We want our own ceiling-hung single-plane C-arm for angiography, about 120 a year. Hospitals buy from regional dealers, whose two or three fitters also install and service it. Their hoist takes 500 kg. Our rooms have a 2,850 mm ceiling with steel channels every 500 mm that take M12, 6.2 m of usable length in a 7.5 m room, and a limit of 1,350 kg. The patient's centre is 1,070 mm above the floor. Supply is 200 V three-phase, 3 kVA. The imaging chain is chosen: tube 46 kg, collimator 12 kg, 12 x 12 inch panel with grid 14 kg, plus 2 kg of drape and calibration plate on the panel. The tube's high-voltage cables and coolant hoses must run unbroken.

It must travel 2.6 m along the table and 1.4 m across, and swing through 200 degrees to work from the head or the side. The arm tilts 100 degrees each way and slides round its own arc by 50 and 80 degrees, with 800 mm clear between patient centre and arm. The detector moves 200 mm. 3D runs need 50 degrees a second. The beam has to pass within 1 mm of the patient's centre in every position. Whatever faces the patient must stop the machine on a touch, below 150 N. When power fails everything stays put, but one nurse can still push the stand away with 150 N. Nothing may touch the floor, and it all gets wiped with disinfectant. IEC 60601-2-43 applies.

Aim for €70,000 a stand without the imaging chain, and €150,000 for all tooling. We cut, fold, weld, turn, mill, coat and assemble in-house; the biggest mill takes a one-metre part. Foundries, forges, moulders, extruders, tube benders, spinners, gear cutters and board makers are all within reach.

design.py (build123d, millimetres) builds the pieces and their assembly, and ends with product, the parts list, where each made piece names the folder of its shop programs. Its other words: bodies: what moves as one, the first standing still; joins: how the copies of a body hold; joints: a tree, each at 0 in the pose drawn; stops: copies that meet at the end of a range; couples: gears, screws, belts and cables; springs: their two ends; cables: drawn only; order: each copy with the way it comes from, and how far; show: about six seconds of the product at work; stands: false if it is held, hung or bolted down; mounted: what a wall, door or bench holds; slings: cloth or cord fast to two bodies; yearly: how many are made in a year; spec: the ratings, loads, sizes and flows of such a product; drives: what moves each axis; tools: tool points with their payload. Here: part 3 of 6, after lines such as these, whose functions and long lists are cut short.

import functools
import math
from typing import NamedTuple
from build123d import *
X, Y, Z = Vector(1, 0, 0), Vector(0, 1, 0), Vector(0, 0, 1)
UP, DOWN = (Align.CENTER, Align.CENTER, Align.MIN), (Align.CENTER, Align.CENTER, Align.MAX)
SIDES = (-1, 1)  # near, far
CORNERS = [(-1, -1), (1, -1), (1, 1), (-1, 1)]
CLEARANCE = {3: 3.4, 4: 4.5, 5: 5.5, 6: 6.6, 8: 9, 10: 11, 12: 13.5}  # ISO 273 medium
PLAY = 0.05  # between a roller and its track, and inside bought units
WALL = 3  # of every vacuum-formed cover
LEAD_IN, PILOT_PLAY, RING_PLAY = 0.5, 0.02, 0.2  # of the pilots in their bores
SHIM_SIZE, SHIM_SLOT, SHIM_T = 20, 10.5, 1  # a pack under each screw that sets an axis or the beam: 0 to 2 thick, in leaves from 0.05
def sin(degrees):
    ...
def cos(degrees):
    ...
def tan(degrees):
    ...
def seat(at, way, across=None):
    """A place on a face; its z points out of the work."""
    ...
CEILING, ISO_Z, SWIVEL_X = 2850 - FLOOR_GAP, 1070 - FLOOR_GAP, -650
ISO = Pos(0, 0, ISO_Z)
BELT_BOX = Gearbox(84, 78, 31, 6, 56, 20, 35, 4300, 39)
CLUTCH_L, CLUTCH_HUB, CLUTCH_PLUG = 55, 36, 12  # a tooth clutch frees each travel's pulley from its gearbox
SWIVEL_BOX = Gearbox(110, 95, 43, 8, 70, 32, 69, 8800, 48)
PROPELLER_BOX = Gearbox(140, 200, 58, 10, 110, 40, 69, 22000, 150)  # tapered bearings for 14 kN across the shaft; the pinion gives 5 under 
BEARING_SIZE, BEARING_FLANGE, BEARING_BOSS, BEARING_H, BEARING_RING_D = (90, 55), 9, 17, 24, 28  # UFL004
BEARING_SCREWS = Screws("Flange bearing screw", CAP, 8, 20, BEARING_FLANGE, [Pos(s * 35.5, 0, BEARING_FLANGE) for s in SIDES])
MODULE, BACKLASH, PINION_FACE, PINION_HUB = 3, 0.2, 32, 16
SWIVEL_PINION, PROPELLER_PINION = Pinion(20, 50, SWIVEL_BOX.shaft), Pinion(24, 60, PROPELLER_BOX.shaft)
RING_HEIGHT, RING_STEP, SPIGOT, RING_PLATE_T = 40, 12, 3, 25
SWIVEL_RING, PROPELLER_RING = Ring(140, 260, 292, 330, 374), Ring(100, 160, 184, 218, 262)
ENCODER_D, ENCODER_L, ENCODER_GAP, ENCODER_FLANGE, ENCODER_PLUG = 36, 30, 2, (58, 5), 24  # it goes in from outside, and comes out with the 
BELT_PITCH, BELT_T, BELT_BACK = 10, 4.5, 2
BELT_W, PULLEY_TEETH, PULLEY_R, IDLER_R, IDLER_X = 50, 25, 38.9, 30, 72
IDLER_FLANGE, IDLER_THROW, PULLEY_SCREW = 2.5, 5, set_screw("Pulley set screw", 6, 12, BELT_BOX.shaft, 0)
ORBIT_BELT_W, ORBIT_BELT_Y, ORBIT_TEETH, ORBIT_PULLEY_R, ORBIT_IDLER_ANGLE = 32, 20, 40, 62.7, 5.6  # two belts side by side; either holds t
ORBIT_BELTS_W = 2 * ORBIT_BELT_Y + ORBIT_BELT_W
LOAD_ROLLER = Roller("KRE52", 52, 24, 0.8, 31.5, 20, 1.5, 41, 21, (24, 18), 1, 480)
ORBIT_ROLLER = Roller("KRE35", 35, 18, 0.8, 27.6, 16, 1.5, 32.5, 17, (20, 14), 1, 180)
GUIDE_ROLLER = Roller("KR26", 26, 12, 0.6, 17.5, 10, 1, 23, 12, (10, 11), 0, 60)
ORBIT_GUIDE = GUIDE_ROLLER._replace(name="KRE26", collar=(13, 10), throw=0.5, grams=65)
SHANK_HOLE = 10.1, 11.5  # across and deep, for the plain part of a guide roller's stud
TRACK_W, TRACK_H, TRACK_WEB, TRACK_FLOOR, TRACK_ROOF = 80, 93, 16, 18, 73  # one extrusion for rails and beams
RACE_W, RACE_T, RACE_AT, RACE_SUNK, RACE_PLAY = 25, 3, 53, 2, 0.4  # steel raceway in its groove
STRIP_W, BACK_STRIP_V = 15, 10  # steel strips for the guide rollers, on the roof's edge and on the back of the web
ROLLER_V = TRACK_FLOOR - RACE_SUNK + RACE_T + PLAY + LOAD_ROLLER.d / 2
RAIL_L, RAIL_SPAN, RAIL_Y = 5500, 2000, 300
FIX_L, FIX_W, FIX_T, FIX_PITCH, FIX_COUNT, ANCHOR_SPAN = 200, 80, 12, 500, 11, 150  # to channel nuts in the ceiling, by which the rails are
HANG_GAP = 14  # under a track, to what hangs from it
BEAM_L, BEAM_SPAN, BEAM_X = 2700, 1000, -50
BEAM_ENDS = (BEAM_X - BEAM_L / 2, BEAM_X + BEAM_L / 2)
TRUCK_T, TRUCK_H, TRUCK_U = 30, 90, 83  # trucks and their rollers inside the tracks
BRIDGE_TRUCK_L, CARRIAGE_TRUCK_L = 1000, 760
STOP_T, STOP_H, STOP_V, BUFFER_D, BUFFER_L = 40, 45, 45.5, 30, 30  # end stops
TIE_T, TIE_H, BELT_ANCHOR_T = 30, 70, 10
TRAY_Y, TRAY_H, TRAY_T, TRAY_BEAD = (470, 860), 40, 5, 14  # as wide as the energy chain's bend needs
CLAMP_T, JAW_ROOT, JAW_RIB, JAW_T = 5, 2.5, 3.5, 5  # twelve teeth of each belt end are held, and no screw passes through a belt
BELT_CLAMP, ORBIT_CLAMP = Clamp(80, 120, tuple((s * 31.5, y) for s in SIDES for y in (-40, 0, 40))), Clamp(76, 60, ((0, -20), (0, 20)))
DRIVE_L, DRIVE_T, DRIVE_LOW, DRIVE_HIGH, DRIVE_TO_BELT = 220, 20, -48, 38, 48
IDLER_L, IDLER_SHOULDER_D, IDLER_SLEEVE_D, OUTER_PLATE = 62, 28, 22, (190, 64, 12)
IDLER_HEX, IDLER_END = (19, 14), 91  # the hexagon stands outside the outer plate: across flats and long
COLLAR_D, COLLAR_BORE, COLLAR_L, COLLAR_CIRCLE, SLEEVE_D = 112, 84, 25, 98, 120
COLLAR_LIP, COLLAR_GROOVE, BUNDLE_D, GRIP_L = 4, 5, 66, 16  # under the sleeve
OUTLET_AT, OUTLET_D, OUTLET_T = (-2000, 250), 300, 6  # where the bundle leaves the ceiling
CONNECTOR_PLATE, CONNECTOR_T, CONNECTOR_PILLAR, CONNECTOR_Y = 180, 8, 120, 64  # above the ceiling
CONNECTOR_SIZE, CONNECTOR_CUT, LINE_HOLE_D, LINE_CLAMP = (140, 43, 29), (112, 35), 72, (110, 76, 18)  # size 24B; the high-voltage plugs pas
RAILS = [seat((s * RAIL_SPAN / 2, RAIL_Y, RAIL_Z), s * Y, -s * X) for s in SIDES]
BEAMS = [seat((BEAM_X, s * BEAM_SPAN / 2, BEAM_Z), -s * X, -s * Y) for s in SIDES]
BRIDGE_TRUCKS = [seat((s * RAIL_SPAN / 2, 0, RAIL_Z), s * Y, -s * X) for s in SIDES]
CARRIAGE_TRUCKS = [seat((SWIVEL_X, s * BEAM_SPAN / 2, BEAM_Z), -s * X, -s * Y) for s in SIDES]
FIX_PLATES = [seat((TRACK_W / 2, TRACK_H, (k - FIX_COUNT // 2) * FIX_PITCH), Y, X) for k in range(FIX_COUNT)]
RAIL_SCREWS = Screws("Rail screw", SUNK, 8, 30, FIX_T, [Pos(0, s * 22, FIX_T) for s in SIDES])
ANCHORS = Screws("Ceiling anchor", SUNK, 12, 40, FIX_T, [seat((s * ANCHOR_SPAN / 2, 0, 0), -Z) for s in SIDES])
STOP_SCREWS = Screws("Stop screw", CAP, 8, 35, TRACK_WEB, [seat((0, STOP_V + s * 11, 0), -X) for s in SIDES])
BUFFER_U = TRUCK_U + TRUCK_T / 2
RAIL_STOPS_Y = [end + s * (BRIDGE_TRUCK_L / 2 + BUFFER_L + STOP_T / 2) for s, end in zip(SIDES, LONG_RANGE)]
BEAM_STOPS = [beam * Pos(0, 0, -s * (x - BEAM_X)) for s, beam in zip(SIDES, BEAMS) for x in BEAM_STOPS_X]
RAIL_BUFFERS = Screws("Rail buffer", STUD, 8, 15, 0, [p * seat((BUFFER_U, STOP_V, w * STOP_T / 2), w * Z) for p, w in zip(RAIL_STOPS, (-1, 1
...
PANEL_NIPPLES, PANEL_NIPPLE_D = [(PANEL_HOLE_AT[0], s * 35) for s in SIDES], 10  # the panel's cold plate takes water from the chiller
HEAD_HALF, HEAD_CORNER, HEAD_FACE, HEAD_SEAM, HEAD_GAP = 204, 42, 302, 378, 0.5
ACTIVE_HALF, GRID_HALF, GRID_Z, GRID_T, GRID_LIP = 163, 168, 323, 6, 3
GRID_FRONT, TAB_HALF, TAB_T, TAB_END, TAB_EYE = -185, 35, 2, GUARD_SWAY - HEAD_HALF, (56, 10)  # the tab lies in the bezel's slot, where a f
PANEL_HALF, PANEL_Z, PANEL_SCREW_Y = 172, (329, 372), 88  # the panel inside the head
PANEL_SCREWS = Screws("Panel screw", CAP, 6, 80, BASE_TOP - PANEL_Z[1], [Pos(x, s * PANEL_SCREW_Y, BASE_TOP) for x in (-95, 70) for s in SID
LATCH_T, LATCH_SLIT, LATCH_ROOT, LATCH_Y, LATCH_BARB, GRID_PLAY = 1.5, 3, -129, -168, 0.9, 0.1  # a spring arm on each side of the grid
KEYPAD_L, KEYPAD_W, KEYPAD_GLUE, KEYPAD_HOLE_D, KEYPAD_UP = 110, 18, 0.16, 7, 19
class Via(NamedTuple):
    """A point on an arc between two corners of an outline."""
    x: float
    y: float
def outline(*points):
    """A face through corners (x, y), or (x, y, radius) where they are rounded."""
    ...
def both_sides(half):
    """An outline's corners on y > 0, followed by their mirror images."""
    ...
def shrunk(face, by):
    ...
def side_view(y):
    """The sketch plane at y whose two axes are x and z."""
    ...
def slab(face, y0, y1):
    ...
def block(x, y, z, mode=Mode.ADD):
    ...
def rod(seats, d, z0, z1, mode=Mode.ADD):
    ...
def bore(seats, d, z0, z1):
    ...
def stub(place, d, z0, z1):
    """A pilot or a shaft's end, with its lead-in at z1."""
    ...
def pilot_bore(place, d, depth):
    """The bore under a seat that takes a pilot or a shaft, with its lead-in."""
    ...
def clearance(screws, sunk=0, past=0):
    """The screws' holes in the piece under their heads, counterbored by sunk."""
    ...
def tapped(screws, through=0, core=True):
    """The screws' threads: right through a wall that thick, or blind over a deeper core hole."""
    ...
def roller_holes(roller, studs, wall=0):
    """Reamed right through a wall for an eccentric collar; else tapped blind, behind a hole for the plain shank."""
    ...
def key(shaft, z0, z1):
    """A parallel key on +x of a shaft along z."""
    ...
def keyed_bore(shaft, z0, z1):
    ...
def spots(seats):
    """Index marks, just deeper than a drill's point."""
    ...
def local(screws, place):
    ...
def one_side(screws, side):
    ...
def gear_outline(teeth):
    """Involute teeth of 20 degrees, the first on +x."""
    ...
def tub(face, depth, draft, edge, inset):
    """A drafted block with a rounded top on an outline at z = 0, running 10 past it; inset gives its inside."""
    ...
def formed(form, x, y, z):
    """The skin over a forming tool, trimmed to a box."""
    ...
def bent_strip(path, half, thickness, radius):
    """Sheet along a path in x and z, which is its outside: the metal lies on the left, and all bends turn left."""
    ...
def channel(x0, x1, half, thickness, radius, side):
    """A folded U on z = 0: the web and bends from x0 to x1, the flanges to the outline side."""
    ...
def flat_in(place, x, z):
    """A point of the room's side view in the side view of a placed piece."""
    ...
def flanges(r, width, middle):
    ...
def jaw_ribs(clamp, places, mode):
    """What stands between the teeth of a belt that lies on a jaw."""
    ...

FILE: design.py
def make_orbit_belt():
    """It has teeth only in its jaws, and runs on under the pulley"""

    def face_at(lift):
        jaws = [on_arc(GROOVE_R + JAW_ROOT + lift, a) - along_arc(a) * (s * ORBIT_CLAMP.along / 2) for a in ORBIT_CLAMP_ANGLES for s in SIDES]
        ramps = [on_arc(GROOVE_R + lift, a + s * BELT_RAMP) for s, a in zip(SIDES, ORBIT_CLAMP_ANGLES[1:3])]
        top, tube = [[(at.X, at.Z) for at in end] for end in ([*jaws[:4], ramps[0]], [ramps[1], *jaws[4:]])]
        return [*top, Via(-GROOVE_R - lift, 0), *tube]

    with BuildPart() as part:
        slab(outline(*face_at(0), *face_at(BELT_T)[::-1]), -ORBIT_BELT_W / 2, ORBIT_BELT_W / 2)
        jaw_ribs(ORBIT_CLAMP, ORBIT_CLAMPS, Mode.SUBTRACT)
    return part.part


def make_orbit_idler():
    """Roller, bearings and axle are one piece"""
    middle = Pos(AXLE_THROW, 0, 0)
    with BuildPart() as part:
        rod([middle], 2 * IDLER_R, -ORBIT_BELTS_W / 2 - 1, ORBIT_BELTS_W / 2 + 1)
        flanges(IDLER_R, ORBIT_BELTS_W, middle)
        rod([middle], 2 * (IDLER_R + IDLER_FLANGE), *[s * (ORBIT_BELT_Y - ORBIT_BELT_W / 2 - PLAY) for s in SIDES])  # keeps the belts apart
        Cylinder(AXLE_D / 2, 2 * CHEEK_Y)
        for s in SIDES:
            end = seat((0, 0, s * CHEEK_Y), s * Z)
            stub(end, ORBIT_ROLLER.collar[0] - PILOT_PLAY, 0, ORBIT_ROLLER.collar[1])
            rod([end], AXLE_ENDS.m, 0, AXLE_ENDS.length)
        with BuildSketch(Plane.XY.offset(-CHEEK_Y - AXLE_ENDS.length)):
            RegularPolygon(4, 6, major_radius=False)
        extrude(amount=8, mode=Mode.SUBTRACT)
    return part.part


def make_x_ray_tube():
    """Lead-lined, oil-filled housing with two clamp bands, the port flange, two sockets and the coolant nipples."""
    axis = [seat((0, 0, TUBE_Z), X)]
    with BuildPart() as part:
        rod(axis, 2 * TUBE_R - 6, *TUBE_X)
        fillet(part.edges().filter_by(GeomType.CIRCLE), 18)
        for x in TUBE_BANDS:
            rod(axis, 2 * TUBE_R, x - 15, x + 15)
            block((x - 22, x + 22), (SHIM_T - CRADLE_Y, CRADLE_Y - SHIM_T), KEEL_Z)
        rod([Pos()], 110, TUBE_Z, PORT_Z - 14)
        rod([Pos()], 204, PORT_Z - 14, PORT_Z)
        sockets = [seat((0, s * SOCKET_AT[0], SOCKET_AT[1]), X) for s in SIDES]  # Federal-type high-voltage receptacles
        rod(sockets, 56, SOCKET_X[0] + 20, SOCKET_X[1])
        rod(sockets, 66, SOCKET_X[0], SOCKET_X[0] + 20)
        rod([seat((0, k * NIPPLE_AT[0], NIPPLE_AT[1]), X) for k in (-1, 0, 1)], 16, SOCKET_X[0], TUBE_X[0])  # coolant, and the stator's plug between
        rod([seat((0, 0, EARTH_Z), X)], 8, SOCKET_X[0], TUBE_X[0])
        pilot_bore(Pos(0, 0, PORT_Z), PORT_D, 20)
        tapped(TUBE_SCREWS, core=False)
        tapped(PORT_SCREWS, core=False)
    return part.part


def make_collimator():
    """Lead blades and four filters in a case, on a flange with a pilot in the tube's port."""
    with BuildPart() as part:
        with BuildSketch(Plane.XY.offset(PORT_Z)):
            RectangleRounded(2 * COLLIMATOR_HALF, 2 * COLLIMATOR_HALF, 20)
        extrude(amount=COLLIMATOR_TOP - PORT_Z)
        rod([Pos()], 204, PORT_Z, PORT_Z + PORT_SCREWS.grip)
        stub(Pos(), PORT_D - PILOT_PLAY, PORT_Z, PORT_Z - 4)
        block((-APERTURE_HALF, APERTURE_HALF), (-APERTURE_HALF, APERTURE_HALF), (COLLIMATOR_TOP - 10, COLLIMATOR_TOP), Mode.SUBTRACT)
        clearance(PORT_SCREWS)
        tapped(GUARD_PILLARS, through=PORT_SCREWS.grip)
    return part.part


def make_guide_rail():
    half = GUIDE_RAIL / 2
    with BuildPart() as part:
        extrude(Plane.YZ * guide_section(0), amount=GUIDE_Z[1] - GUIDE_Z[0], dir=X)
        clearance(GUIDE_SCREWS, sunk=2 * half)
    return part.part


def guide_section(grown):
    half = GUIDE_RAIL / 2 + grown
    side = [(half, 0), (half, 6), (half - 2, 8), (half, 10), (half, GUIDE_RAIL + grown)]
    return outline(*side, *[(-u, v) for u, v in side[::-1]])


def make_guide_block():
    with BuildPart() as part:
        Box(*GUIDE_BLOCK, align=UP)
        extrude(Plane(origin=(0, 0, GUIDE_H), x_dir=X, z_dir=Y) * guide_section(PLAY), amount=GUIDE_BLOCK[1], both=True, mode=Mode.SUBTRACT)
        tapped(BLOCK_SCREWS, core=False)
    return part.part


def make_ball_screw():
    """Rolled 16 x 5 screw with an FK12 end, a flat for its pulley and a key for its brake; the ball track is not drawn"""
    with BuildPart() as part:
        rod([Pos()], SCREW_D, BASE_TOP + SUPPORT_H + PLAY, SCREW_Z[1])
        rod([Pos()], 12, SUPPORT_LOW - LOCK_NUT_H - 0.4, BASE_TOP + SUPPORT_H + PLAY)
        stub(Pos(), SCREW_END_D, SUPPORT_LOW, SCREW_Z[0])
        block((-5, 5), (-SCREW_END_D, SCREW_FLAT - SCREW_END_D / 2), (SCREW_Z[0], LIFT_BELT_Z - 4), Mode.SUBTRACT)
        stub(Pos(), SCREW_END_D, SCREW_Z[1], BRAKE.position.Z + BRAKE_H - 2)
        key(SCREW_END_D, BRAKE.position.Z + 4, BRAKE.position.Z + BRAKE_H - 4)
    return part.part


def brake_hub(grown, mode):
    rod([Pos()], 18 + 2 * grown, 1 - 20 * grown, BRAKE_H - 2 + grown, mode)
    rod([Pos()], 33 + 2 * grown, 8 - grown, 12 + grown, mode)  # brake disc


def make_screw_brake():
    """Springs, magnet, bearing and the encoder's cap."""
    with BuildPart() as part:
        Cylinder(BRAKE_D / 2, BRAKE_H, align=UP)
        rod([Pos()], BRAKE_CAP[0], BRAKE_H, BRAKE_H + BRAKE_CAP[1])
        brake_hub(PLAY, Mode.SUBTRACT)
        clearance(BRAKE_SCREWS)
    return part.part


def make_screw_brake_hub():
    with BuildPart() as part:
        brake_hub(0, Mode.ADD)
        keyed_bore(SCREW_END_D, 1, BRAKE_H - 2)
    return part.part


def make_blind_case():
    """With its spring roller; the band leaves by the slit in its nose."""
    half, roll, nose = BLIND_HALF + 3, BLIND_ROLL.position, BASE_BACK - BLIND_T - 0.3
    with BuildPart() as part:
        block((roll.X - BLIND_CASE / 2, roll.X + BLIND_CASE / 2), (-half, half), (roll.Z - BLIND_CASE / 2, LIFT_Z[0]))
        block((roll.X, nose), (-half, half), (roll.Z - BLIND_CASE / 2, BLIND_SLIT_Z + 4))
        for place in BLIND_CASE_SCREWS.seats:
            block((LIFT_X - BLIND_CASE_SCREWS.grip, LIFT_X), (place.position.Y - 8, place.position.Y + 8), (LIFT_Z[0], place.position.Z + 6))
        bore([BLIND_ROLL], BLIND_CASE - 2, -BLIND_HALF - 1, BLIND_HALF + 1)
        block((roll.X, nose), (-BLIND_HALF - 1, BLIND_HALF + 1), (BLIND_SLIT_Z, BLIND_SLIT_Z + 1), Mode.SUBTRACT)
        rod([BLIND_ROLL], BLIND_CASE - 6, -half, half)
        clearance(BLIND_CASE_SCREWS)
    return part.part


def make_blind():
    """Coated cloth; the turns on the roller are drawn as one ring"""
    with BuildPart() as part:
        rod([BLIND_ROLL], BLIND_CASE - 3, -BLIND_HALF, BLIND_HALF)
        bore([BLIND_ROLL], BLIND_CASE - 6, -BLIND_HALF, BLIND_HALF)
        block((BLIND_ROLL.position.X, BASE_BACK), (-BLIND_HALF, BLIND_HALF), (BLIND_SLIT_Z, BLIND_SLIT_Z + BLIND_T))
        block((BASE_BACK - BLIND_T, BASE_BACK), (-BLIND_HALF, BLIND_HALF), (BASE_Z, BLIND_SLIT_Z))
        clearance(BLIND_BAR_SCREWS)
    return part.part


def make_blind_bar():
    with BuildPart() as part:
        block((BASE_BACK - BLIND_T - BLIND_BAR_T, BASE_BACK - BLIND_T), (-BLIND_HALF, BLIND_HALF), (BASE_Z, BASE_TOP))
        clearance(BLIND_BAR_SCREWS)
    return part.part


def make_lock_nut():
    with BuildPart() as part:
        with BuildSketch():
            RegularPolygon(9.5, 6, major_radius=False)
        extrude(amount=-LOCK_NUT_H)
        Hole(6)
    return part.part


def make_ball_nut():
    top = NUT_BLOCK_Z[1] + NUT_FLANGE
    with BuildPart() as part:
        rod([Pos(SCREW_X, 0, 0)], 48, NUT_BLOCK_Z[1], top)
        block((SCREW_X - 20, SCREW_X + 20), (-30, 30), (0, top), Mode.INTERSECT)
        stub(Pos(SCREW_X, 0, 0), NUT_D - PILOT_PLAY, top, top - NUT_L)
        bore([Pos(SCREW_X, 0, 0)], SCREW_D + 2 * PLAY, 0, top)
        clearance(NUT_SCREWS)
    return part.part


def make_screw_support():
    with BuildPart() as part:
        with BuildSketch():
            RectangleRounded(SUPPORT_SIZE, SUPPORT_SIZE, 4)
        extrude(amount=SUPPORT_H)
        stub(Pos(), SUPPORT_PILOT - PILOT_PLAY, 0, -SUPPORT_L)
        Hole(6 + PLAY / 2)
        clearance(SUPPORT_SCREWS)
    return part.part


def make_lift_belt():
    with BuildPart() as part:
        for grown, mode in ((LIFT_BELT_T, Mode.ADD), (0, Mode.SUBTRACT)):
            (a, big), (b, small) = [(x, r + grown) for x, (_, r) in zip((SCREW_X, LIFT_MOTOR.position.X), LIFT_PULLEYS)]
            lean = math.degrees(math.asin((big - small) / (b - a)))
            top = [(a + big * sin(lean), big * cos(lean)), (b + small * sin(lean), small * cos(lean))]
            face = outline(*top, Via(b + small, 0), *[(x, -y) for x, y in top[::-1]], Via(a - big, 0))
            extrude(face, amount=LIFT_BELT_W / 2, both=True, mode=mode)
    return part.part

def make_flat_panel():
    """Caesium iodide on amorphous silicon in a metal case, with a water-cooled back and the grid's guides."""
    low = GRID_Z - GRID_T / 2 - GRID_LIP
    with BuildPart() as part:
        with BuildSketch(Plane.XY.offset(low)):
            RectangleRounded(2 * PANEL_HALF, 2 * PANEL_HALF, 4)
        extrude(amount=PANEL_Z[1] - low)
        for half, y in ((GRID_HALF + GRID_PLAY, (-PANEL_HALF, GRID_HALF)), (GRID_HALF + 2, (LATCH_Y, LATCH_Y + 10))):
            block((-half, half), y, (GRID_Z - GRID_T / 2 - GRID_PLAY, GRID_Z + GRID_T / 2 + GRID_PLAY), Mode.SUBTRACT)
        block((-ACTIVE_HALF, ACTIVE_HALF), (-PANEL_HALF, ACTIVE_HALF), (HEAD_FACE, PANEL_Z[0]), Mode.SUBTRACT)
        rod([Pos(*PANEL_HOLE_AT, PANEL_Z[1])], 22, 0, PANEL_PLUG_H)
        rod([Pos(*at, PANEL_Z[1]) for at in PANEL_NIPPLES], PANEL_NIPPLE_D, 0, PANEL_PLUG_H)
        tapped(PANEL_SCREWS, core=False)
    return part.part


def make_grid():
    """Anti-scatter grid in its frame. The barbs of two spring arms click into the panel's guides; their backs slope at 45 degrees, so that 40 N on the tab draws it out."""
    inside, top = GRID_HALF - LATCH_T, GRID_Z + GRID_T / 2
    side = [(inside - LATCH_SLIT, GRID_FRONT), (inside - LATCH_SLIT, LATCH_ROOT), (inside, LATCH_ROOT), (inside, GRID_FRONT), (GRID_HALF, GRID_FRONT),
            (GRID_HALF, LATCH_Y), (GRID_HALF + LATCH_BARB, LATCH_Y + LATCH_BARB), (GRID_HALF, LATCH_Y + 7), (GRID_HALF, GRID_HALF)]
    with BuildPart() as part:
        extrude(Plane.XY.offset(GRID_Z) * outline(*side, *[(-x, y) for x, y in side[::-1]]), amount=GRID_T / 2, both=True)
        block((-TAB_HALF, TAB_HALF), (TAB_END, GRID_FRONT), (top - TAB_T, top))
        block((-TAB_EYE[0] / 2, TAB_EYE[0] / 2), (GRID_FRONT - TAB_EYE[1], GRID_FRONT), (top - TAB_T, top), Mode.SUBTRACT)
    return part.part


def make_keypad():
    with BuildPart() as part:
        with BuildSketch():
            RectangleRounded(KEYPAD_L, KEYPAD_W, 6)
        extrude(amount=1)
    return part.part


# ================================================================ Rails and bridge


def track_section():
    groove, back, step = (RACE_AT - RACE_PLAY, RACE_AT + RACE_W + RACE_PLAY), (BACK_STRIP_V - RACE_PLAY, BACK_STRIP_V + STRIP_W + RACE_PLAY), TRACK_H - STRIP_W
    return [(0, 0), (TRACK_W, 0), (TRACK_W, TRACK_FLOOR), (groove[1], TRACK_FLOOR), (groove[1], TRACK_FLOOR - RACE_SUNK),
            (groove[0], TRACK_FLOOR - RACE_SUNK), (groove[0], TRACK_FLOOR), (TRACK_WEB + 3, TRACK_FLOOR), (TRACK_WEB, TRACK_FLOOR + 3),
            (TRACK_WEB, TRACK_ROOF - 3), (TRACK_WEB + 3, TRACK_ROOF), (TRACK_W, TRACK_ROOF), (TRACK_W, step), (TRACK_W - RACE_SUNK, step), (TRACK_W - RACE_SUNK, TRACK_H),
            (0, TRACK_H), (0, back[1]), (RACE_SUNK, back[1]), (RACE_SUNK, back[0]), (0, back[0])]


def make_rail():
    """Drilled alike from both ends, so that one piece serves on either side."""
    with BuildPart() as part:
        extrude(outline(*track_section()), amount=RAIL_L / 2, both=True)
        tapped(RAIL_SCREWS.at(*FIX_PLATES), through=TRACK_H - TRACK_ROOF)
        clearance(STOP_SCREWS.at(*[Pos(0, 0, s * (y - RAIL_Y)) for s in SIDES for y in RAIL_STOPS_Y]))
        clearance(local(CAM_SCREWS.at(*RAIL_CAMS), RAILS[1]))
        tapped(CLAMP_SCREWS.at(*RAIL_CLAMP_SEATS))
    return part.part


def make_race(length):
    with BuildPart() as part:
        block((RACE_AT, RACE_AT + RACE_W), (TRACK_FLOOR - RACE_SUNK, TRACK_FLOOR - RACE_SUNK + RACE_T), (-length / 2, length / 2))
    return part.part


def make_rail_race():
    return make_race(RAIL_L)


def make_beam_race():
    return make_race(BEAM_L)


def make_strip(length):
    with BuildPart() as part:
        block((0, RACE_T), (0, STRIP_W), (-length / 2, length / 2))
    return part.part


def make_rail_strip():
    return make_strip(RAIL_L)


def make_beam_strip():
    return make_strip(BEAM_L)


def make_roller_block():
    """Pushed up to the rail, and clamped by its screws."""
    length, width, height = ROLLER_BLOCK
    with BuildPart() as part:
        block((-ROLLER_BLOCK_EDGE, length - ROLLER_BLOCK_EDGE), (-width / 2, width / 2), (0, height))
        tapped(BACK_ROLLER, through=height)
        bore(BACK_ROLLER.seats, SHANK_HOLE[0], 0, -SHANK_HOLE[1])
        clearance(ROLLER_BLOCK_SCREWS)
    return part.part


def make_fixing_plate():
    with BuildPart() as part:
        with BuildSketch():
            RectangleRounded(FIX_L, FIX_W, 5)
        extrude(amount=FIX_T)
        clearance(RAIL_SCREWS)
        clearance(ANCHORS)
    return part.part


def make_beam(side):
    place = BEAMS[side > 0]
    with BuildPart() as part:
        extrude(outline(*track_section()), amount=BEAM_L / 2, both=True)
        tapped(local(one_side(BRIDGE_BOLTS.at(*BRIDGE_TRUCKS), side), place), through=TRACK_H - TRACK_ROOF)
        tapped(local(one_side(ROLLER_BLOCK_SCREWS.at(*ROLLER_BLOCKS), side), place), through=TRACK_H - TRACK_ROOF)
        tapped(local(one_side(TIE_SCREWS, side), place))
        clearance(local(one_side(STOP_SCREWS.at(*BEAM_STOPS), side), place))
        if side < 0:
            clearance(local(CAM_SCREWS.at(*BEAM_CAMS), place))
        else:
            clearance(local(DRIVE_END_SCREWS.at(LONG_PLATE), place))
            tapped(local(TRAY_FLOOR_SCREWS, place))
    return part.part


def make_near_beam():
    return make_beam(-1)


def make_far_beam():
    return make_beam(1)


def make_truck(length, rollers, guides, bolts):
    with BuildPart() as part:
        block((TRUCK_U, TRUCK_U + TRUCK_T), (-HANG_GAP, TRUCK_H - HANG_GAP), (-length / 2, length / 2))
        roller_holes(LOAD_ROLLER, rollers, TRUCK_T)
        roller_holes(GUIDE_ROLLER, guides)
        tapped(TRUCK_SWITCH, through=TRUCK_T)
        clearance(bolts)
    return part.part


def make_bridge_truck():
    return make_truck(BRIDGE_TRUCK_L, BRIDGE_ROLLERS, BRIDGE_GUIDES, BRIDGE_BOLTS)


def make_carriage_truck():
    return make_truck(CARRIAGE_TRUCK_L, CARRIAGE_ROLLERS, CARRIAGE_GUIDES, CARRIAGE_BOLTS)


def make_stop_block():
    with BuildPart() as part:
        block((TRACK_WEB, TRUCK_U + TRUCK_T + 2), (STOP_V - STOP_H / 2, STOP_V + STOP_H / 2), (-STOP_T / 2, STOP_T / 2))
        tapped(STOP_SCREWS)
        bore([Pos(BUFFER_U, STOP_V, 0)], RAIL_BUFFERS.m, -STOP_T, STOP_T)
    return part.part


def make_limit_cam():
    height, width, length = LIMIT_CAM
    with BuildPart() as part:
        block((TRACK_WEB, TRACK_WEB + height), (ROLLER_V - width / 2, ROLLER_V + width / 2), (-length / 2, length / 2))
        tapped(CAM_SCREWS)
    return part.part


def make_hose_boom():
    x, y, _ = BOOM_PORT.position
    with BuildPart() as part:
        plan = outline(*both_sides([(x - BOOM_W / 2, BOOM_W / 2, 60), (BEAM_ENDS[0], BOOM_W / 2, 5)]))
        extrude(Pos(0, y, TIE_Z) * plan, amount=-BOOM_T)
        bore([BOOM_PORT], COLLAR_BORE, 0, -BOOM_T)
        clearance(BOOM_SCREWS)
        clearance(BOOM_COLLAR_SCREWS)
    return part.part


def make_end_tie():
    with BuildPart() as part:
        block((-TIE_T / 2, TIE_T / 2), (-BEAM_SPAN / 2 - 5, TRAY_Y[1] + 5), (TIE_Z, TIE_Z + TIE_H))
        for holes, screws in ((TIE_HOLES, TIE_SCREWS), (TRAY_HOLES, TRAY_SCREWS)):
            bore([seat((0, y, z), X) for y, z in holes], CLEARANCE[screws.m], -TIE_T, TIE_T)
        tapped(BELT_ANCHOR_SCREWS.at(TIE_CLAMP_SEAT))
        tapped(local(BRIDGE_EARTH, TIES[0]))
        tapped(local(BOOM_SCREWS, TIES[0]))
    return part.part


def tray_section():
    """The floor, which reaches under the beam, and the outer wall with two beads for screws; y and z."""
    (inner, w), h, t, b = TRAY_Y, TRAY_H, TRAY_T, TRAY_BEAD
    corners = [(inner, 0), (w, 0), (w, h), (w - b, h), (w - b, h - b), (w - t, h - b - 5), (w - t, b + 5), (w - b, b), (w - b - 5, t), (inner, t)]
    return [(y, TRAY_Z + z) for y, z in corners]


def make_cable_tray():
    with BuildPart() as part:
        extrude(Plane.YZ.offset(BEAM_ENDS[0]) * outline(*tray_section()), amount=BEAM_L, dir=X)
        tapped(TRAY_SCREWS)
        for screws in (TRAY_FLOOR_SCREWS, FIXED_END_SCREWS.at(CHAIN_ENDS[0])):
            clearance(screws)
    return part.part


def make_clamp_plate(clamp, screws):
    with BuildPart() as part:
        with BuildSketch():
            RectangleRounded(clamp.across, clamp.along, 3)
        extrude(amount=CLAMP_T)
        clearance(screws.at(OVER_BELT.inverse()))
    return part.part


def make_jaw(clamp, screws):
    with BuildPart() as part:
        Box(clamp.across, clamp.along, JAW_ROOT, align=UP)
        jaw_ribs(clamp, [Pos()], Mode.ADD)
        bore(screws.seats, CLEARANCE[screws.m], 0, -screws.grip)
    return part.part


def make_belt_clamp():
    return make_clamp_plate(BELT_CLAMP, CLAMP_SCREWS)


def make_belt_jaw():
    return make_jaw(BELT_CLAMP, CLAMP_SCREWS)


def make_orbit_clamp():
    return make_clamp_plate(ORBIT_CLAMP, ORBIT_JAW_SCREWS)


def make_orbit_jaw():
    return make_jaw(ORBIT_CLAMP, ORBIT_JAW_SCREWS)


def make_belt_anchor():
    """On an end tie, under the lateral belt's clamp."""
    with BuildPart() as part:
        with BuildSketch():
            RectangleRounded(BELT_CLAMP.across, BELT_CLAMP.along, 3)
        extrude(amount=-BELT_ANCHOR_T)
        tapped(CLAMP_SCREWS, through=BELT_ANCHOR_T)
        clearance(BELT_ANCHOR_SCREWS)
    return part.part


def make_outer_plate():
    """On the idlers' sleeves, between their shoulders and circlips; it finds its place by the bearing before their bolts are tightened."""
    length, width, thickness = OUTER_PLATE
    with BuildPart() as part:
        with BuildSketch(Plane.XY.offset(OUTER_BEARING.position.Z)):
            RectangleRounded(length, width, 10)
            Circle(BEARING_RING_D / 2, mode=Mode.SUBTRACT)
        extrude(amount=thickness)
        bore(IDLERS, IDLER_SLEEVE_D, IDLER_L, IDLER_END)
        tapped(BEARING_SCREWS.at(OUTER_BEARING), through=thickness)
    return part.part


def make_drive_plate():
    with BuildPart() as part:
        block((-DRIVE_L / 2, DRIVE_L / 2), (DRIVE_LOW, DRIVE_HIGH), (-DRIVE_T, 0))
        pilot_bore(Pos(), BELT_BOX.pilot, DRIVE_T)
        tapped(LONG_DRIVE.box_screws.at(Pos(0, 0, CLUTCH_L)), through=DRIVE_T)
        tapped(IDLER_BOLTS, through=DRIVE_T)
        tapped(DRIVE_END_SCREWS)
        tapped(DRIVE_FOOT_SCREWS)
    return part.part


def make_hose_collar():
    """The sleeve is tied into the groove."""
    inner, outer = COLLAR_BORE / 2, COLLAR_D / 2
    low, high = COLLAR_L - COLLAR_LIP - COLLAR_GROOVE, COLLAR_L - COLLAR_LIP
    with BuildPart() as part:
        revolve(Plane.XZ * outline((inner, 0), (outer, 0), (outer, low), (outer - 2, low), (outer - 2, high), (outer, high),
                                   (outer, COLLAR_L - 1), (outer - 1, COLLAR_L), (inner + 2, COLLAR_L), (inner, COLLAR_L - 2)), Axis.Z)
        tapped(collar_screws("", Pos(), 0))
    return part.part


def make_outlet_plate():
    with BuildPart() as part:
        Cylinder(OUTLET_D / 2, OUTLET_T, align=DOWN)
        Hole(COLLAR_BORE / 2)
        clearance(local(OUTLET_SCREWS, OUTLET))
        clearance(OUTLET_ANCHORS)
        clearance(local(CONNECTOR_PILLAR_SCREWS.at(PLATE_TOP), OUTLET))
    return part.part


def make_connector_plate():
    with BuildPart() as part:
        with BuildSketch():
            RectangleRounded(CONNECTOR_PLATE, CONNECTOR_PLATE, 15)
            Circle(LINE_HOLE_D / 2, mode=Mode.SUBTRACT)
            with Locations(*CONNECTORS):
                RectangleRounded(*CONNECTOR_CUT, 3, mode=Mode.SUBTRACT)  # for a size 24B housing
        extrude(amount=-CONNECTOR_T)
        for screws in (CONNECTOR_PILLARS, CONNECTOR_SCREWS.at(*CONNECTORS), LINE_CLAMP_SCREWS):
            tapped(screws, through=CONNECTOR_T)
    return part.part


# ================================================================ Carriage


def make_carriage_deck():
    left, right, (x, end, width) = SWIVEL_X - DECK_HALF_X, SWIVEL_X + DECK_HALF_X, DECK_NOTCH
    plan = outline((left, -DECK_HALF_Y, 5), (right, -DECK_HALF_Y, 5), (right, DECK_HALF_Y, 5), (x + width / 2, DECK_HALF_Y, 5), (x + width / 2, end, 15),
                   (x - width / 2, end, 15), (x - width / 2, DECK_HALF_Y, 5), (left, DECK_HALF_Y, 5))
    with BuildPart() as part:
        extrude(Plane.XY.offset(DECK_Z) * plan, amount=DECK_T)
        pilot_bore(seat((SWIVEL_X, 0, DECK_Z), -Z), SWIVEL_RING.split, SPIGOT)  # for the slewing ring; with the gearbox's pilot it sets the mesh
        pilot_bore(SWIVEL_DRIVE.place, SWIVEL_BOX.pilot, DECK_T)
        bore([SWIVEL * ENCODER], ENCODER_D, 0, -DECK_T)
        bore(DECK_FIXTURE, FIXTURE_D, 0, -DECK_T)
        for screws in (SWIVEL_INNER_BOLTS.at(SWIVEL), DRIVE_FOOT_SCREWS.at(LATERAL_PLATE)):
            clearance(screws)
        for screws in (CARRIAGE_BOLTS.at(*CARRIAGE_TRUCKS), SWIVEL_DRIVE.box_screws.at(SWIVEL_DRIVE.place), SWIVEL_SWITCHES.at(SWIVEL), DECK_PINS.at(SWIVEL), ARM_SCREWS):
            tapped(screws, through=DECK_T)
        for screws in (PAN_PILLARS, CARRIAGE_EARTH, BOARD_PILLARS.at(DECK_BOARD), ENCODER_SCREWS.at(SWIVEL * ENCODER)):
            tapped(screws)
    return part.part


def make_hose_arm():
    x, y = ARM_PORT.position.X - ARM_HEAD, ARM_PORT.position.Y
    plan = outline((ARM_X[0], ARM_Y, 10), (ARM_X[1], ARM_Y, 10), (ARM_X[1], y + ARM_HEAD, 60), (x, y + ARM_HEAD, 60), (x, y - ARM_HEAD, 60), (ARM_X[0], y - ARM_HEAD, 60))
    with BuildPart() as part:
        extrude(Plane.XY.offset(ARM_Z) * plan, amount=ARM_T)
        bore([ARM_PORT], COLLAR_BORE, 0, -ARM_T)
        for screws in (ARM_SCREWS, ARM_COLLAR_SCREWS, CARRIER_SCREWS):
            clearance(screws)
    return part.part


def make_chain_carrier():
    """Stands on the arm and reaches over the tray's wall."""
    (inner, outer), under, tip = CARRIER_POST, CHAIN_ENDS[1].position.Z, CARRIER_Y - CHAIN_END[1] / 2 - 2
    profile = outline((inner, DECK_Z), (outer, DECK_Z), (outer, under + CARRIER_BEAM, 40), (tip, under + CARRIER_BEAM), (tip, under), (inner, under, 20))
    with BuildPart() as part:
        extrude(Plane.YZ.offset(CHAIN_X[1]) * profile, amount=CARRIER_T / 2, both=True)
        tapped(CARRIER_SCREWS)
        clearance(MOVING_END_SCREWS.at(CHAIN_ENDS[1]))
    return part.part


@functools.cache
def carriage_cover_form(inset):
    with BuildPart() as part:
        with BuildSketch(Plane.XY.offset(PAN_RIM + 10)):
            with Locations((SWIVEL_X, 0)):
                Rectangle(*(2 * (half + 0.5 - inset) for half in PAN_HALF))
        extrude(amount=PAN_RIM + 10 - PAN_Z - PAN_BEVEL[1] - 0.55 * inset, dir=-Z, taper=3)
        knee = part.faces().sort_by(Axis.Z)[0]
        extrude(knee, amount=knee.center().Z - PAN_Z - inset, taper=math.degrees(math.atan2(*PAN_BEVEL)))
        fillet(part.edges().filter_by(lambda e: e.center().Z < PAN_RIM), 10 - inset)
    return part.part


def make_carriage_cover(side):
    """In halves, which come off with the column in place."""
    with BuildPart() as part:
        formed(carriage_cover_form, (SWIVEL_X - 500, SWIVEL_X + 500), (side * SEAM, side * 500), (PAN_Z - 1, PAN_RIM))
        bore([Pos(SWIVEL_X, 0, PAN_Z)], PAN_HOLE, -1, 10)
        if side > 0:
            block(PAN_NOTCH_X, (DECK_HALF_Y - 10, 500), (PAN_NOTCH_Z, PAN_RIM), Mode.SUBTRACT)
        clearance(one_side(PAN_SCREWS, side))
    return part.part


def make_near_carriage_cover():
    return make_carriage_cover(-1)


def make_far_carriage_cover():
    return make_carriage_cover(1)


def slab_cut(face, y0, y1):
    extrude(side_view(y0) * face, amount=y1 - y0, dir=Y, mode=Mode.SUBTRACT)


def make_gear(pinion):
    screw = pinion.set_screw("")
    with BuildPart() as part:
        extrude(gear_outline(pinion.teeth), amount=PINION_FACE)
        stub(Pos(), pinion.hub, PINION_FACE, PINION_FACE + PINION_HUB)
        keyed_bore(pinion.shaft, 0, PINION_FACE + PINION_HUB)
        bore(screw.seats, screw.m, 3, -screw.length - 2)
    return part.part


def make_pinion():
    return make_gear(SWIVEL_PINION)


def make_propeller_pinion():
    return make_gear(PROPELLER_PINION)


def make_junction_board():
    with BuildPart() as part:
        with BuildSketch():
            RectangleRounded(BOARD_L, BOARD_W, BOARD_R)
        extrude(amount=BOARD_T)
        bore(BOARD_SCREWS.seats, 3.2, 0, -BOARD_T)
    return part.part


# ================================================================ Column


def make_column_side(side):
    profile = outline((COLUMN_BACK, COLUMN_LOW, 10), (COLUMN_FRONT, COLUMN_LOW, 10), (COLUMN_FRONT, FRONT_KNEE, COLUMN_BEND_R), (front_x(HEAD_LOW), HEAD_LOW, 20),
                      (HEAD_NOSE[0], HEAD_LOW, 30), (HEAD_NOSE[1], COLUMN_TOP), (back_x(COLUMN_TOP), COLUMN_TOP), (COLUMN_BACK, BACK_KNEE, COLUMN_BEND_R + COLUMN_SKIN_T))
    with BuildPart() as part:
        slab(profile, *sorted((side * COLUMN_INSIDE, side * COLUMN_HALF)))
        for screws in (FOOT_PILLARS, LOWER_DUCT_SCREWS, UPPER_DUCT_SCREWS, BUTTON_AT)[: 3 + (side < 0)]:
            tapped(one_side(screws, side), through=COLUMN_SIDE_T)
    return part.part


def make_near_column_side():
    return make_column_side(-1)


def make_far_column_side():
    return make_column_side(1)


def make_column_front():
    """Bent outward, so the path is its hidden face."""
    x, knee = COLUMN_FRONT - COLUMN_SKIN_T, FRONT_KNEE + COLUMN_SKIN_T * tan(LEAN / 2)
    with BuildPart() as part:
        bent_strip([(x + (COLUMN_TOP - knee) * tan(LEAN), COLUMN_TOP), (x, knee), (x, FOOT_PLATE_Z[1] + FOOT_PLATE_GAP)], COLUMN_INSIDE, COLUMN_SKIN_T, COLUMN_BEND_R)
    return part.part


def make_column_back():
    with BuildPart() as part:
        bent_strip([(back_x(COLUMN_TOP), COLUMN_TOP), (COLUMN_BACK, BACK_KNEE), (COLUMN_BACK, BACK_LOW)], COLUMN_INSIDE, COLUMN_SKIN_T, COLUMN_BEND_R)
        bore([seat((COLUMN_BACK, 0, BACK_HOLE_Z), -X)], CABLE_HOLE_D + 20, 0, -COLUMN_SKIN_T)
    return part.part


def make_column_rib():
    """A folded channel under the crank; its foot is cut to the upright."""
    start = (RIB_R + RIB_T + 1) / tan(LEAN)
    knee = RIB_DEPTH / tan(LEAN)
    with BuildPart() as part:
        channel(start, RIB_L, RIB_HALF, RIB_T, RIB_R, [(RIB_L, RIB_DEPTH), (knee, RIB_DEPTH, COLUMN_BEND_R + 4)])
    return part.part

def make_head_plate():
    """Closes the column's top, and carries the hub cover."""
    with BuildPart() as part:
        with Locations((0, 0, -FLANGE_T - SHIM_T)):
            Cylinder(FLANGE_D / 2, HEAD_PLATE_T, align=DOWN)
        tapped(HEAD_SCREWS, through=HEAD_PLATE_T)
        tapped(local(HUB_SCREWS, SWIVEL))
    return part.part


def make_foot_frame():
    """Welded between the column's sides, behind the foot plate."""
    low, high = FOOT_PLATE_Z
    with BuildPart() as part:
        block((FOOT_FRAME_X, FOOT_FRAME_X + FOOT_FRAME_T), (-COLUMN_INSIDE, COLUMN_INSIDE), (low, high))
        block((FOOT_FRAME_X, FOOT_FRAME_X + FOOT_FRAME_T), (-FOOT_FRAME_SLOT, FOOT_FRAME_SLOT), (low, ISO_Z), Mode.SUBTRACT)
        bore([seat((FOOT_FRAME_X, 0, ISO_Z), X)], 2 * FOOT_FRAME_R, 0, FOOT_FRAME_T)
        clearance(FOOT_FRAME_SCREWS)
        tapped(COLUMN_EARTH, through=FOOT_FRAME_T)
    return part.part


def make_shim():
    """A pack of slotted leaves, drawn as one"""
    with BuildPart() as part:
        with BuildSketch():
            RectangleRounded(SHIM_SIZE, SHIM_SIZE, 2)
            with Locations((SHIM_SIZE / 2, 0)):
                SlotCenterToCenter(SHIM_SIZE, SHIM_SLOT, mode=Mode.SUBTRACT)
        extrude(amount=SHIM_T)
    return part.part


def make_head_flange():
    """The ring's seat is masked in coating."""
    with BuildPart() as part:
        Cylinder(FLANGE_D / 2, FLANGE_T, align=DOWN)
        stub(Pos(), FLANGE_PILOT, 0, SPIGOT)  # in the slewing ring
        clearance(HEAD_SCREWS, sunk=FLANGE_T)
        tapped(SWIVEL_OUTER_BOLTS, through=FLANGE_T)
        for studs in (MAGNET, RING_CAM, FLANGE_PIN):
            tapped(studs, through=RING_PLATE_T)
        bore(FLANGE_FIXTURE, FIXTURE_D, 0, -RING_PLATE_T)
    return part.part


def make_foot_plate():
    """Both pilots and the ring's seat are masked in coating."""
    half = COLUMN_INSIDE - FOOT_PLATE_GAP
    with BuildPart() as part:
        block((FOOT_FACE - FOOT_PLATE_T, FOOT_FACE), (-half, half), FOOT_PLATE_Z)
        pilot_bore(seat((FOOT_FACE, 0, ISO_Z), X), PROPELLER_RING.split, SPIGOT)  # for the crossed-roller ring
        pilot_bore(PROPELLER_DRIVE.place, PROPELLER_BOX.pilot, FOOT_PLATE_T)
        bore([PROPELLER * ENCODER], ENCODER_D, 0, -FOOT_PLATE_T)
        clearance(PROPELLER_INNER_BOLTS.at(PROPELLER), sunk=FOOT_PLATE_T)
        for screws in (PROPELLER_DRIVE.box_screws.at(PROPELLER_DRIVE.place), ENCODER_SCREWS.at(PROPELLER * ENCODER)):
            tapped(screws)
        for screws in (PROPELLER_SWITCHES.at(PROPELLER), FOOT_PINS.at(PROPELLER), FOOT_FRAME_SCREWS):
            tapped(screws, through=FOOT_PLATE_T)
        bore(FOOT_FIXTURE, FIXTURE_D, 0, -FOOT_PLATE_T)
    return part.part


def vent_slots(fields):
    """Slots of the air vents, in the room's side view."""
    heights = [VENT_Z + f * VENT_PITCH + k * VENT_STEP for f in fields for k in range(VENT_SLOTS)]
    with BuildSketch() as slots:
        with Locations(*[(back_x(z) - 8 - VENT_L / 2, z) for z in heights]):
            SlotOverall(VENT_L, VENT_SLOT)
    return slots.sketch


def duct_seam():
    return back_x(BACK_KNEE) + DUCT_LAP, BACK_KNEE - DUCT_LAP * tan(LEAN / 2)


def make_upper_duct(side):
    """Too deep to fold in one: the halves are welded along the back and ground flush"""
    length, bend = (DUCT_TOP - DUCT_KNEE) / cos(LEAN), DUCT_R + DUCT_T
    lap = DUCT_LAP / cos(LEAN)
    top, flap = flat_in(UPPER_DUCT, back_x(DUCT_TOP) + lap, DUCT_TOP), flat_in(UPPER_DUCT, back_x(DUCT_TOP) - 3, DUCT_TOP)
    into = UPPER_DUCT.inverse()
    with BuildPart() as part:
        channel(1, length - 8, DUCT_HALF, DUCT_T, DUCT_R, [(length + (bend + 1) * tan(LEAN), bend + 1), top, flat_in(UPPER_DUCT, *duct_seam())])
        bent_strip([(length - 12, 0), (length, 0), flap], DUCT_HALF - bend - 1, DUCT_T, DUCT_R)
        split(bisect_by=Plane(into * seat((0, 0, 0), Y * side)))
        extrude(into * (side_view(side * DUCT_HALF) * vent_slots(range(4 if side < 0 else 2))), amount=2 * DUCT_T, both=True, mode=Mode.SUBTRACT)
        clearance(one_side(UPPER_DUCT_SCREWS, side).at(into))
        if side > 0:
            bore([into * FAR_PORT], COLLAR_BORE, 0, -DUCT_T)
            clearance(FAR_COLLAR_SCREWS.at(into))
    return part.part


def make_near_upper_duct():
    return make_upper_duct(-1)


def make_far_upper_duct():
    return make_upper_duct(1)


def make_lower_duct():
    length, bend = DUCT_KNEE - DUCT_LOW, DUCT_R + DUCT_T
    depth, seam = COLUMN_BACK - DUCT_BACK, flat_in(LOWER_DUCT, *duct_seam())
    into = LOWER_DUCT.inverse()
    with BuildPart() as part:
        channel(6, length - 8, DUCT_HALF, DUCT_T, DUCT_R, [(length, bend + 1), (length, seam[1]), (seam[0] + 2, seam[1])])
        block((1.5, 6), (bend + 1 - DUCT_HALF, DUCT_HALF - bend - 1), (0, DUCT_T))
        bent_strip([(length - 12, 0), (length, 0), (length, depth - 1)], DUCT_HALF - bend - 1, DUCT_T, DUCT_R)
        bore([into * NEAR_PORT], COLLAR_BORE, 0, -DUCT_T)
        clearance(NEAR_COLLAR_SCREWS.at(into))
        clearance(LOWER_DUCT_SCREWS.at(into))
    return part.part


def turned(profile, inset):
    """A solid of revolution about z on a half outline, whose two ends are joined straight to the axis."""
    whole = shrunk(outline(*profile, *[(-p[0], *p[1:]) for p in profile[::-1]]), inset)
    half = whole & Face.make_rect(2000, 20000).moved(Pos(1000, 0))
    return Solid.revolve(Plane.XZ * half.faces()[0], 360, Axis.Z)


@functools.cache
def hub_cover_form(inset):
    wall = [(HUB_R + (z - HUB_SCREW_Z) * tan(HUB_DRAFT) - 0.2, z) for z in (HUB_KNEE, HUB_TOP + 15)]
    return Pos(SWIVEL_X, 0, 0) * turned([(HUB_LOW_R, HUB_Z, 10), (*wall[0], 10), wall[1]], inset)


def hub_notch():
    """The column and its rib pass the wall here; y and z."""
    half = [(COLUMN_HALF + HUB_GAP, HUB_TOP + 20), (COLUMN_HALF + HUB_GAP, HUB_KNEE - 22, 10), (RIB_HALF + HUB_GAP, HUB_KNEE - 22), (RIB_HALF + HUB_GAP, HUB_Z - 20)]
    return outline(*half, *[(-p[0], *p[1:]) for p in half[::-1]])


HUB_NOTCH_X = COLUMN_FRONT + (HUB_Z + WALL - RIB_KNEE) * tan(LEAN) + HUB_GAP


def make_hub_cover():
    with BuildPart() as part:
        formed(hub_cover_form, (SWIVEL_X - 300, SWIVEL_X + 300), (-300, 300), (HUB_Z - 1, HUB_TOP))
        extrude(Plane.YZ.offset(HUB_NOTCH_X) * hub_notch(), amount=200, dir=-X, mode=Mode.SUBTRACT)
        clearance(HUB_SCREWS, past=1)
    return part.part


def toward_far(y):
    """Turns a tub that was drawn on the side view so that it rises from y toward +y."""
    return seat((0, y, 0), Y, X)


def flipped(*points):
    """A side view's outline as the plane of toward_far sees it."""
    return outline(*[Via(p.x, -p.y) if isinstance(p, Via) else (p[0], -p[1], *p[2:]) for p in points])


@functools.cache
def foot_cover_form(inset):
    low, high = FOOT_Z
    plan = flipped((FOOT_FRONT, low, 22), (FOOT_FRONT, high, 22), (FOOT_BACK, high, 22), Via(FOOT_CROWN, (low + high) / 2), (FOOT_BACK, low, 22))
    drum = turned([(FOOT_HALF - 20, DRUM_BACK - DRUM_CONE - 8), (DRUM_R, DRUM_BACK, 12), (DRUM_R, DRUM_FRONT + 15)], inset)
    with BuildPart() as part:
        add(toward_far(0) * tub(plan, FOOT_HALF, 2, 12, inset))
        add(seat((0, 0, ISO_Z), X, -Y) * drum)
        block((-1600, -1100), (-10, 300), (0, 2000), Mode.INTERSECT)
    return part.part


def foot_notch():
    """Round the column; x and y."""
    x0, x1 = COLUMN_BACK - 4, COLUMN_FRONT + 4
    return outline((x0, -20), (x1, -20), (x1, COLUMN_HALF + 3, 6), (x0, COLUMN_HALF + 3, 6))


@functools.cache
def make_far_foot_cover():
    with BuildPart() as part:
        formed(foot_cover_form, (-1600, DRUM_FRONT), (SEAM, 300), (0, 2000))
        extrude(Plane.XY.offset(FOOT_Z[1] - 20) * foot_notch(), amount=40, mode=Mode.SUBTRACT)
        clearance(one_side(FOOT_SCREWS, 1))
    return part.part


def mirrored(piece):
    with BuildPart() as part:
        add(piece)
        mirror(about=Plane.XZ, mode=Mode.REPLACE)
    return part.part


def make_near_foot_cover():
    return mirrored(make_far_foot_cover())


# ================================================================ Holder


def body_outline(stock=0):
    """The casting's section on its parting: back, floor and roof, with a boss for each of the back's two middle bolts."""
    (low, high), back = BODY_Z, HOLDER_BACK - SPIGOT - stock
    wall, boss = HOLDER_BACK + BODY_BACK_T, HOLDER_BACK + 2 * BODY_BOSS_R + 4

    def at_c(z):
        return -math.sqrt(BODY_CLEAR**2 - z**2), z, 8

    bosses = [p for _, z in BODY_BOLTS_AT[1:3] for p in ((wall, z + 32, 12), (boss, z + 14, 12), (boss, z - 14, 12), (wall, z - 32, 12))]
    return outline((back, low), at_c(low), at_c(low + 50), (-1030, low + 50, 10), (-1055, low + BODY_WALL, 15), (wall + 35, low + BODY_WALL, 15), (wall, low + 55, 15),
                   *bosses[::-1], (wall, high - 55, 15), (wall + 35, high - BODY_WALL, 15), (-1088, high - BODY_WALL, 15), (-1068, high - 44, 10), at_c(high - 44), at_c(high), (back, high))


def body_casting(stock):
    with BuildPart() as part:
        extrude(Plane.XZ * body_outline(stock + BODY_STOCK), amount=CHEEK_Y + stock, both=True, taper=BODY_DRAFT)
    return part.part


def make_holder_body():
    ring = ISO.inverse() * PROPELLER
    with BuildPart() as part:
        add(body_casting(0))
        block((HOLDER_BACK - 50, HOLDER_BACK), (-200, 200), (-400, 400), Mode.SUBTRACT)
        stub(ring, BODY_PILOT, 0, SPIGOT)  # in the crossed-roller ring
        for screws in (PROPELLER_OUTER_BOLTS, RING_CAM):
            tapped(screws.at(ring), through=BODY_BACK_T + 5)
        for studs in (MAGNET, HOLDER_PINS):
            tapped(studs.at(ring))
        tapped(CHEEK_BOLTS)
        tapped(GROOVE_SCREWS.at(*GROOVE_GUARDS))
        bore([s * Pos(ORBIT_GUIDE.throw, 0, 0) for s in ORBIT_GUIDES.seats], GUIDE_SEAT_D, 0, 5)
        roller_holes(ORBIT_GUIDE, ORBIT_GUIDES, GUIDE_WALL)
        with BuildSketch(*map(Plane, NUT_POCKETS)):
            SlotOverall(*NUT_POCKET[:2])
        extrude(amount=NUT_POCKET[2], mode=Mode.SUBTRACT)
        bore([Pos(CROSS_AT[0], DROP_Y, BODY_Z[1])], DROP_D, 1, -60)
    return part.part


def make_cheek(side):
    (low, high), edge = BODY_Z, BAND_IN + 7
    profile = outline((HOLDER_BACK, low), (*arc_xz(edge, math.degrees(math.asin(low / edge))), 16), Via(-edge, 0), (*arc_xz(edge, 15.8), 16),
                      (BAND_TOP[1][0] + 7, BAND_TOP[1][1] - 12, 16), (-1053, high, 10), (HOLDER_BACK, high))
    with BuildPart() as part:
        slab(profile, *sorted((side * CHEEK_Y, side * (CHEEK_Y + CHEEK_T))))
        for screws in (CHEEK_BOLTS, SADDLE_SCREWS, GUARD_SCREWS.at(*TRACK_GUARDS)):
            clearance(one_side(screws, side), sunk=CHEEK_T)
        roller_holes(ORBIT_ROLLER, one_side(ORBIT_ROLLERS, side), CHEEK_T)
        bore([s * Pos(ORBIT_ROLLER.throw, 0, 0) for s in one_side(ORBIT_NUTS, side).seats], NUT_SEAT_D, 0, CHEEK_T)
        bore(one_side(AXLE_ENDS, side).seats, ORBIT_ROLLER.collar[0], 0, -CHEEK_T)
        bore(one_side(AXLE_NUTS, side).seats, NUT_SEAT_D, 0, CHEEK_T)
        tapped(one_side(HOLDER_SCREWS, side))
        if side < 0:
            clearance(BEARING_BLOCK_SCREWS, sunk=CHEEK_T)
            for heights in CHEEK_WINDOW_Z:
                slab_cut(outline(*[(CHEEK_WINDOW_X[a > 0], heights[b > 0], 15) for a, b in CORNERS]), -CHEEK_Y - CHEEK_T, -CHEEK_Y)
        else:
            clearance(ORBIT_DRIVE.box_screws.at(ISO.inverse() * ORBIT_DRIVE.place), sunk=CHEEK_T)
            tapped(BOARD_PILLARS.at(HOLDER_BOARD))
            tapped(HOLDER_EARTH)
    return part.part


def make_bearing_block():
    """It finds its place by the bearing before its screws are tightened."""
    width, length = BEARING_BLOCK
    with BuildPart() as part:
        block((ORBIT_PULLEY_X - width / 2, ORBIT_PULLEY_X + width / 2), (-CHEEK_Y, ORBIT_BEARING_Y), (-length / 2, length / 2))
        tapped(BEARING_SCREWS.at(ORBIT_BEARING))
        tapped(BEARING_BLOCK_SCREWS)
    return part.part


def make_track_guard():
    """Keeps fingers from the rollers, and carries the pad that the C's end meets just past its range."""
    with BuildPart() as part:
        Box(*TRACK_GUARD, align=UP)
        tapped(GUARD_SCREWS)
    return part.part


def make_groove_guard():
    """Closes the belt's groove where it enters the holder, and the pocket of the guide rollers' nuts."""
    (length, width, thickness), (step, tongue) = GROOVE_GUARD, GROOVE_TONGUE
    with BuildPart() as part:
        extrude(outline(*both_sides([(0, tongue / 2, 3), (step, tongue / 2, 3), (step, width / 2, 3), (length - 32, width / 2, 10), (length, 15, 5)])), amount=thickness)
        clearance(GROOVE_SCREWS)
    return part.part


def make_near_cheek():
    return make_cheek(-1)


def make_far_cheek():
    return make_cheek(1)


@functools.cache
def holder_cover_form(inset):
    band = flipped((*BAND_TOP[0], 14), (*BAND_TOP[1], 14), Via(BAND_BACK, 0), (*BAND_LOW[0], 14), (*BAND_LOW[1], 14), Via(-BAND_IN, 0))
    skirt = flipped((HOLDER_BACK - 40, SKIRT_Z[0], 14), (-990, SKIRT_Z[0], 14), (-990, SKIRT_Z[1], 14), (HOLDER_BACK - 40, SKIRT_Z[1], 14))
    drum = turned([(DRUM_R, HOLDER_BACK - 30), (DRUM_R, HOLDER_DRUM_FRONT - 22, 12), (CHEEK_Y + 10, HOLDER_DRUM_FRONT + 8)], inset)
    with BuildPart() as part:
        add(toward_far(CHEEK_Y) * tub(band, BAND_Y - CHEEK_Y, 3, 9, inset))
        add(toward_far(CHEEK_Y) * tub(skirt, CHEEK_T + WALL, 3, 6, inset))
        add(seat((0, 0, 0), X, -Y) * drum)
        block((-1300, -800), (CHEEK_Y - 10, 300), (-400, 400), Mode.INTERSECT)
    return part.part


@functools.cache
def make_far_holder_cover():
    with BuildPart() as part:
        formed(holder_cover_form, (HOLDER_BACK, -800), (CHEEK_Y + SEAM, 300), (-400, 400))
        clearance(one_side(HOLDER_SCREWS, 1))
        spots([HOLDER_MARK])
    return part.part


def make_near_holder_cover():
    return mirrored(make_far_holder_cover())
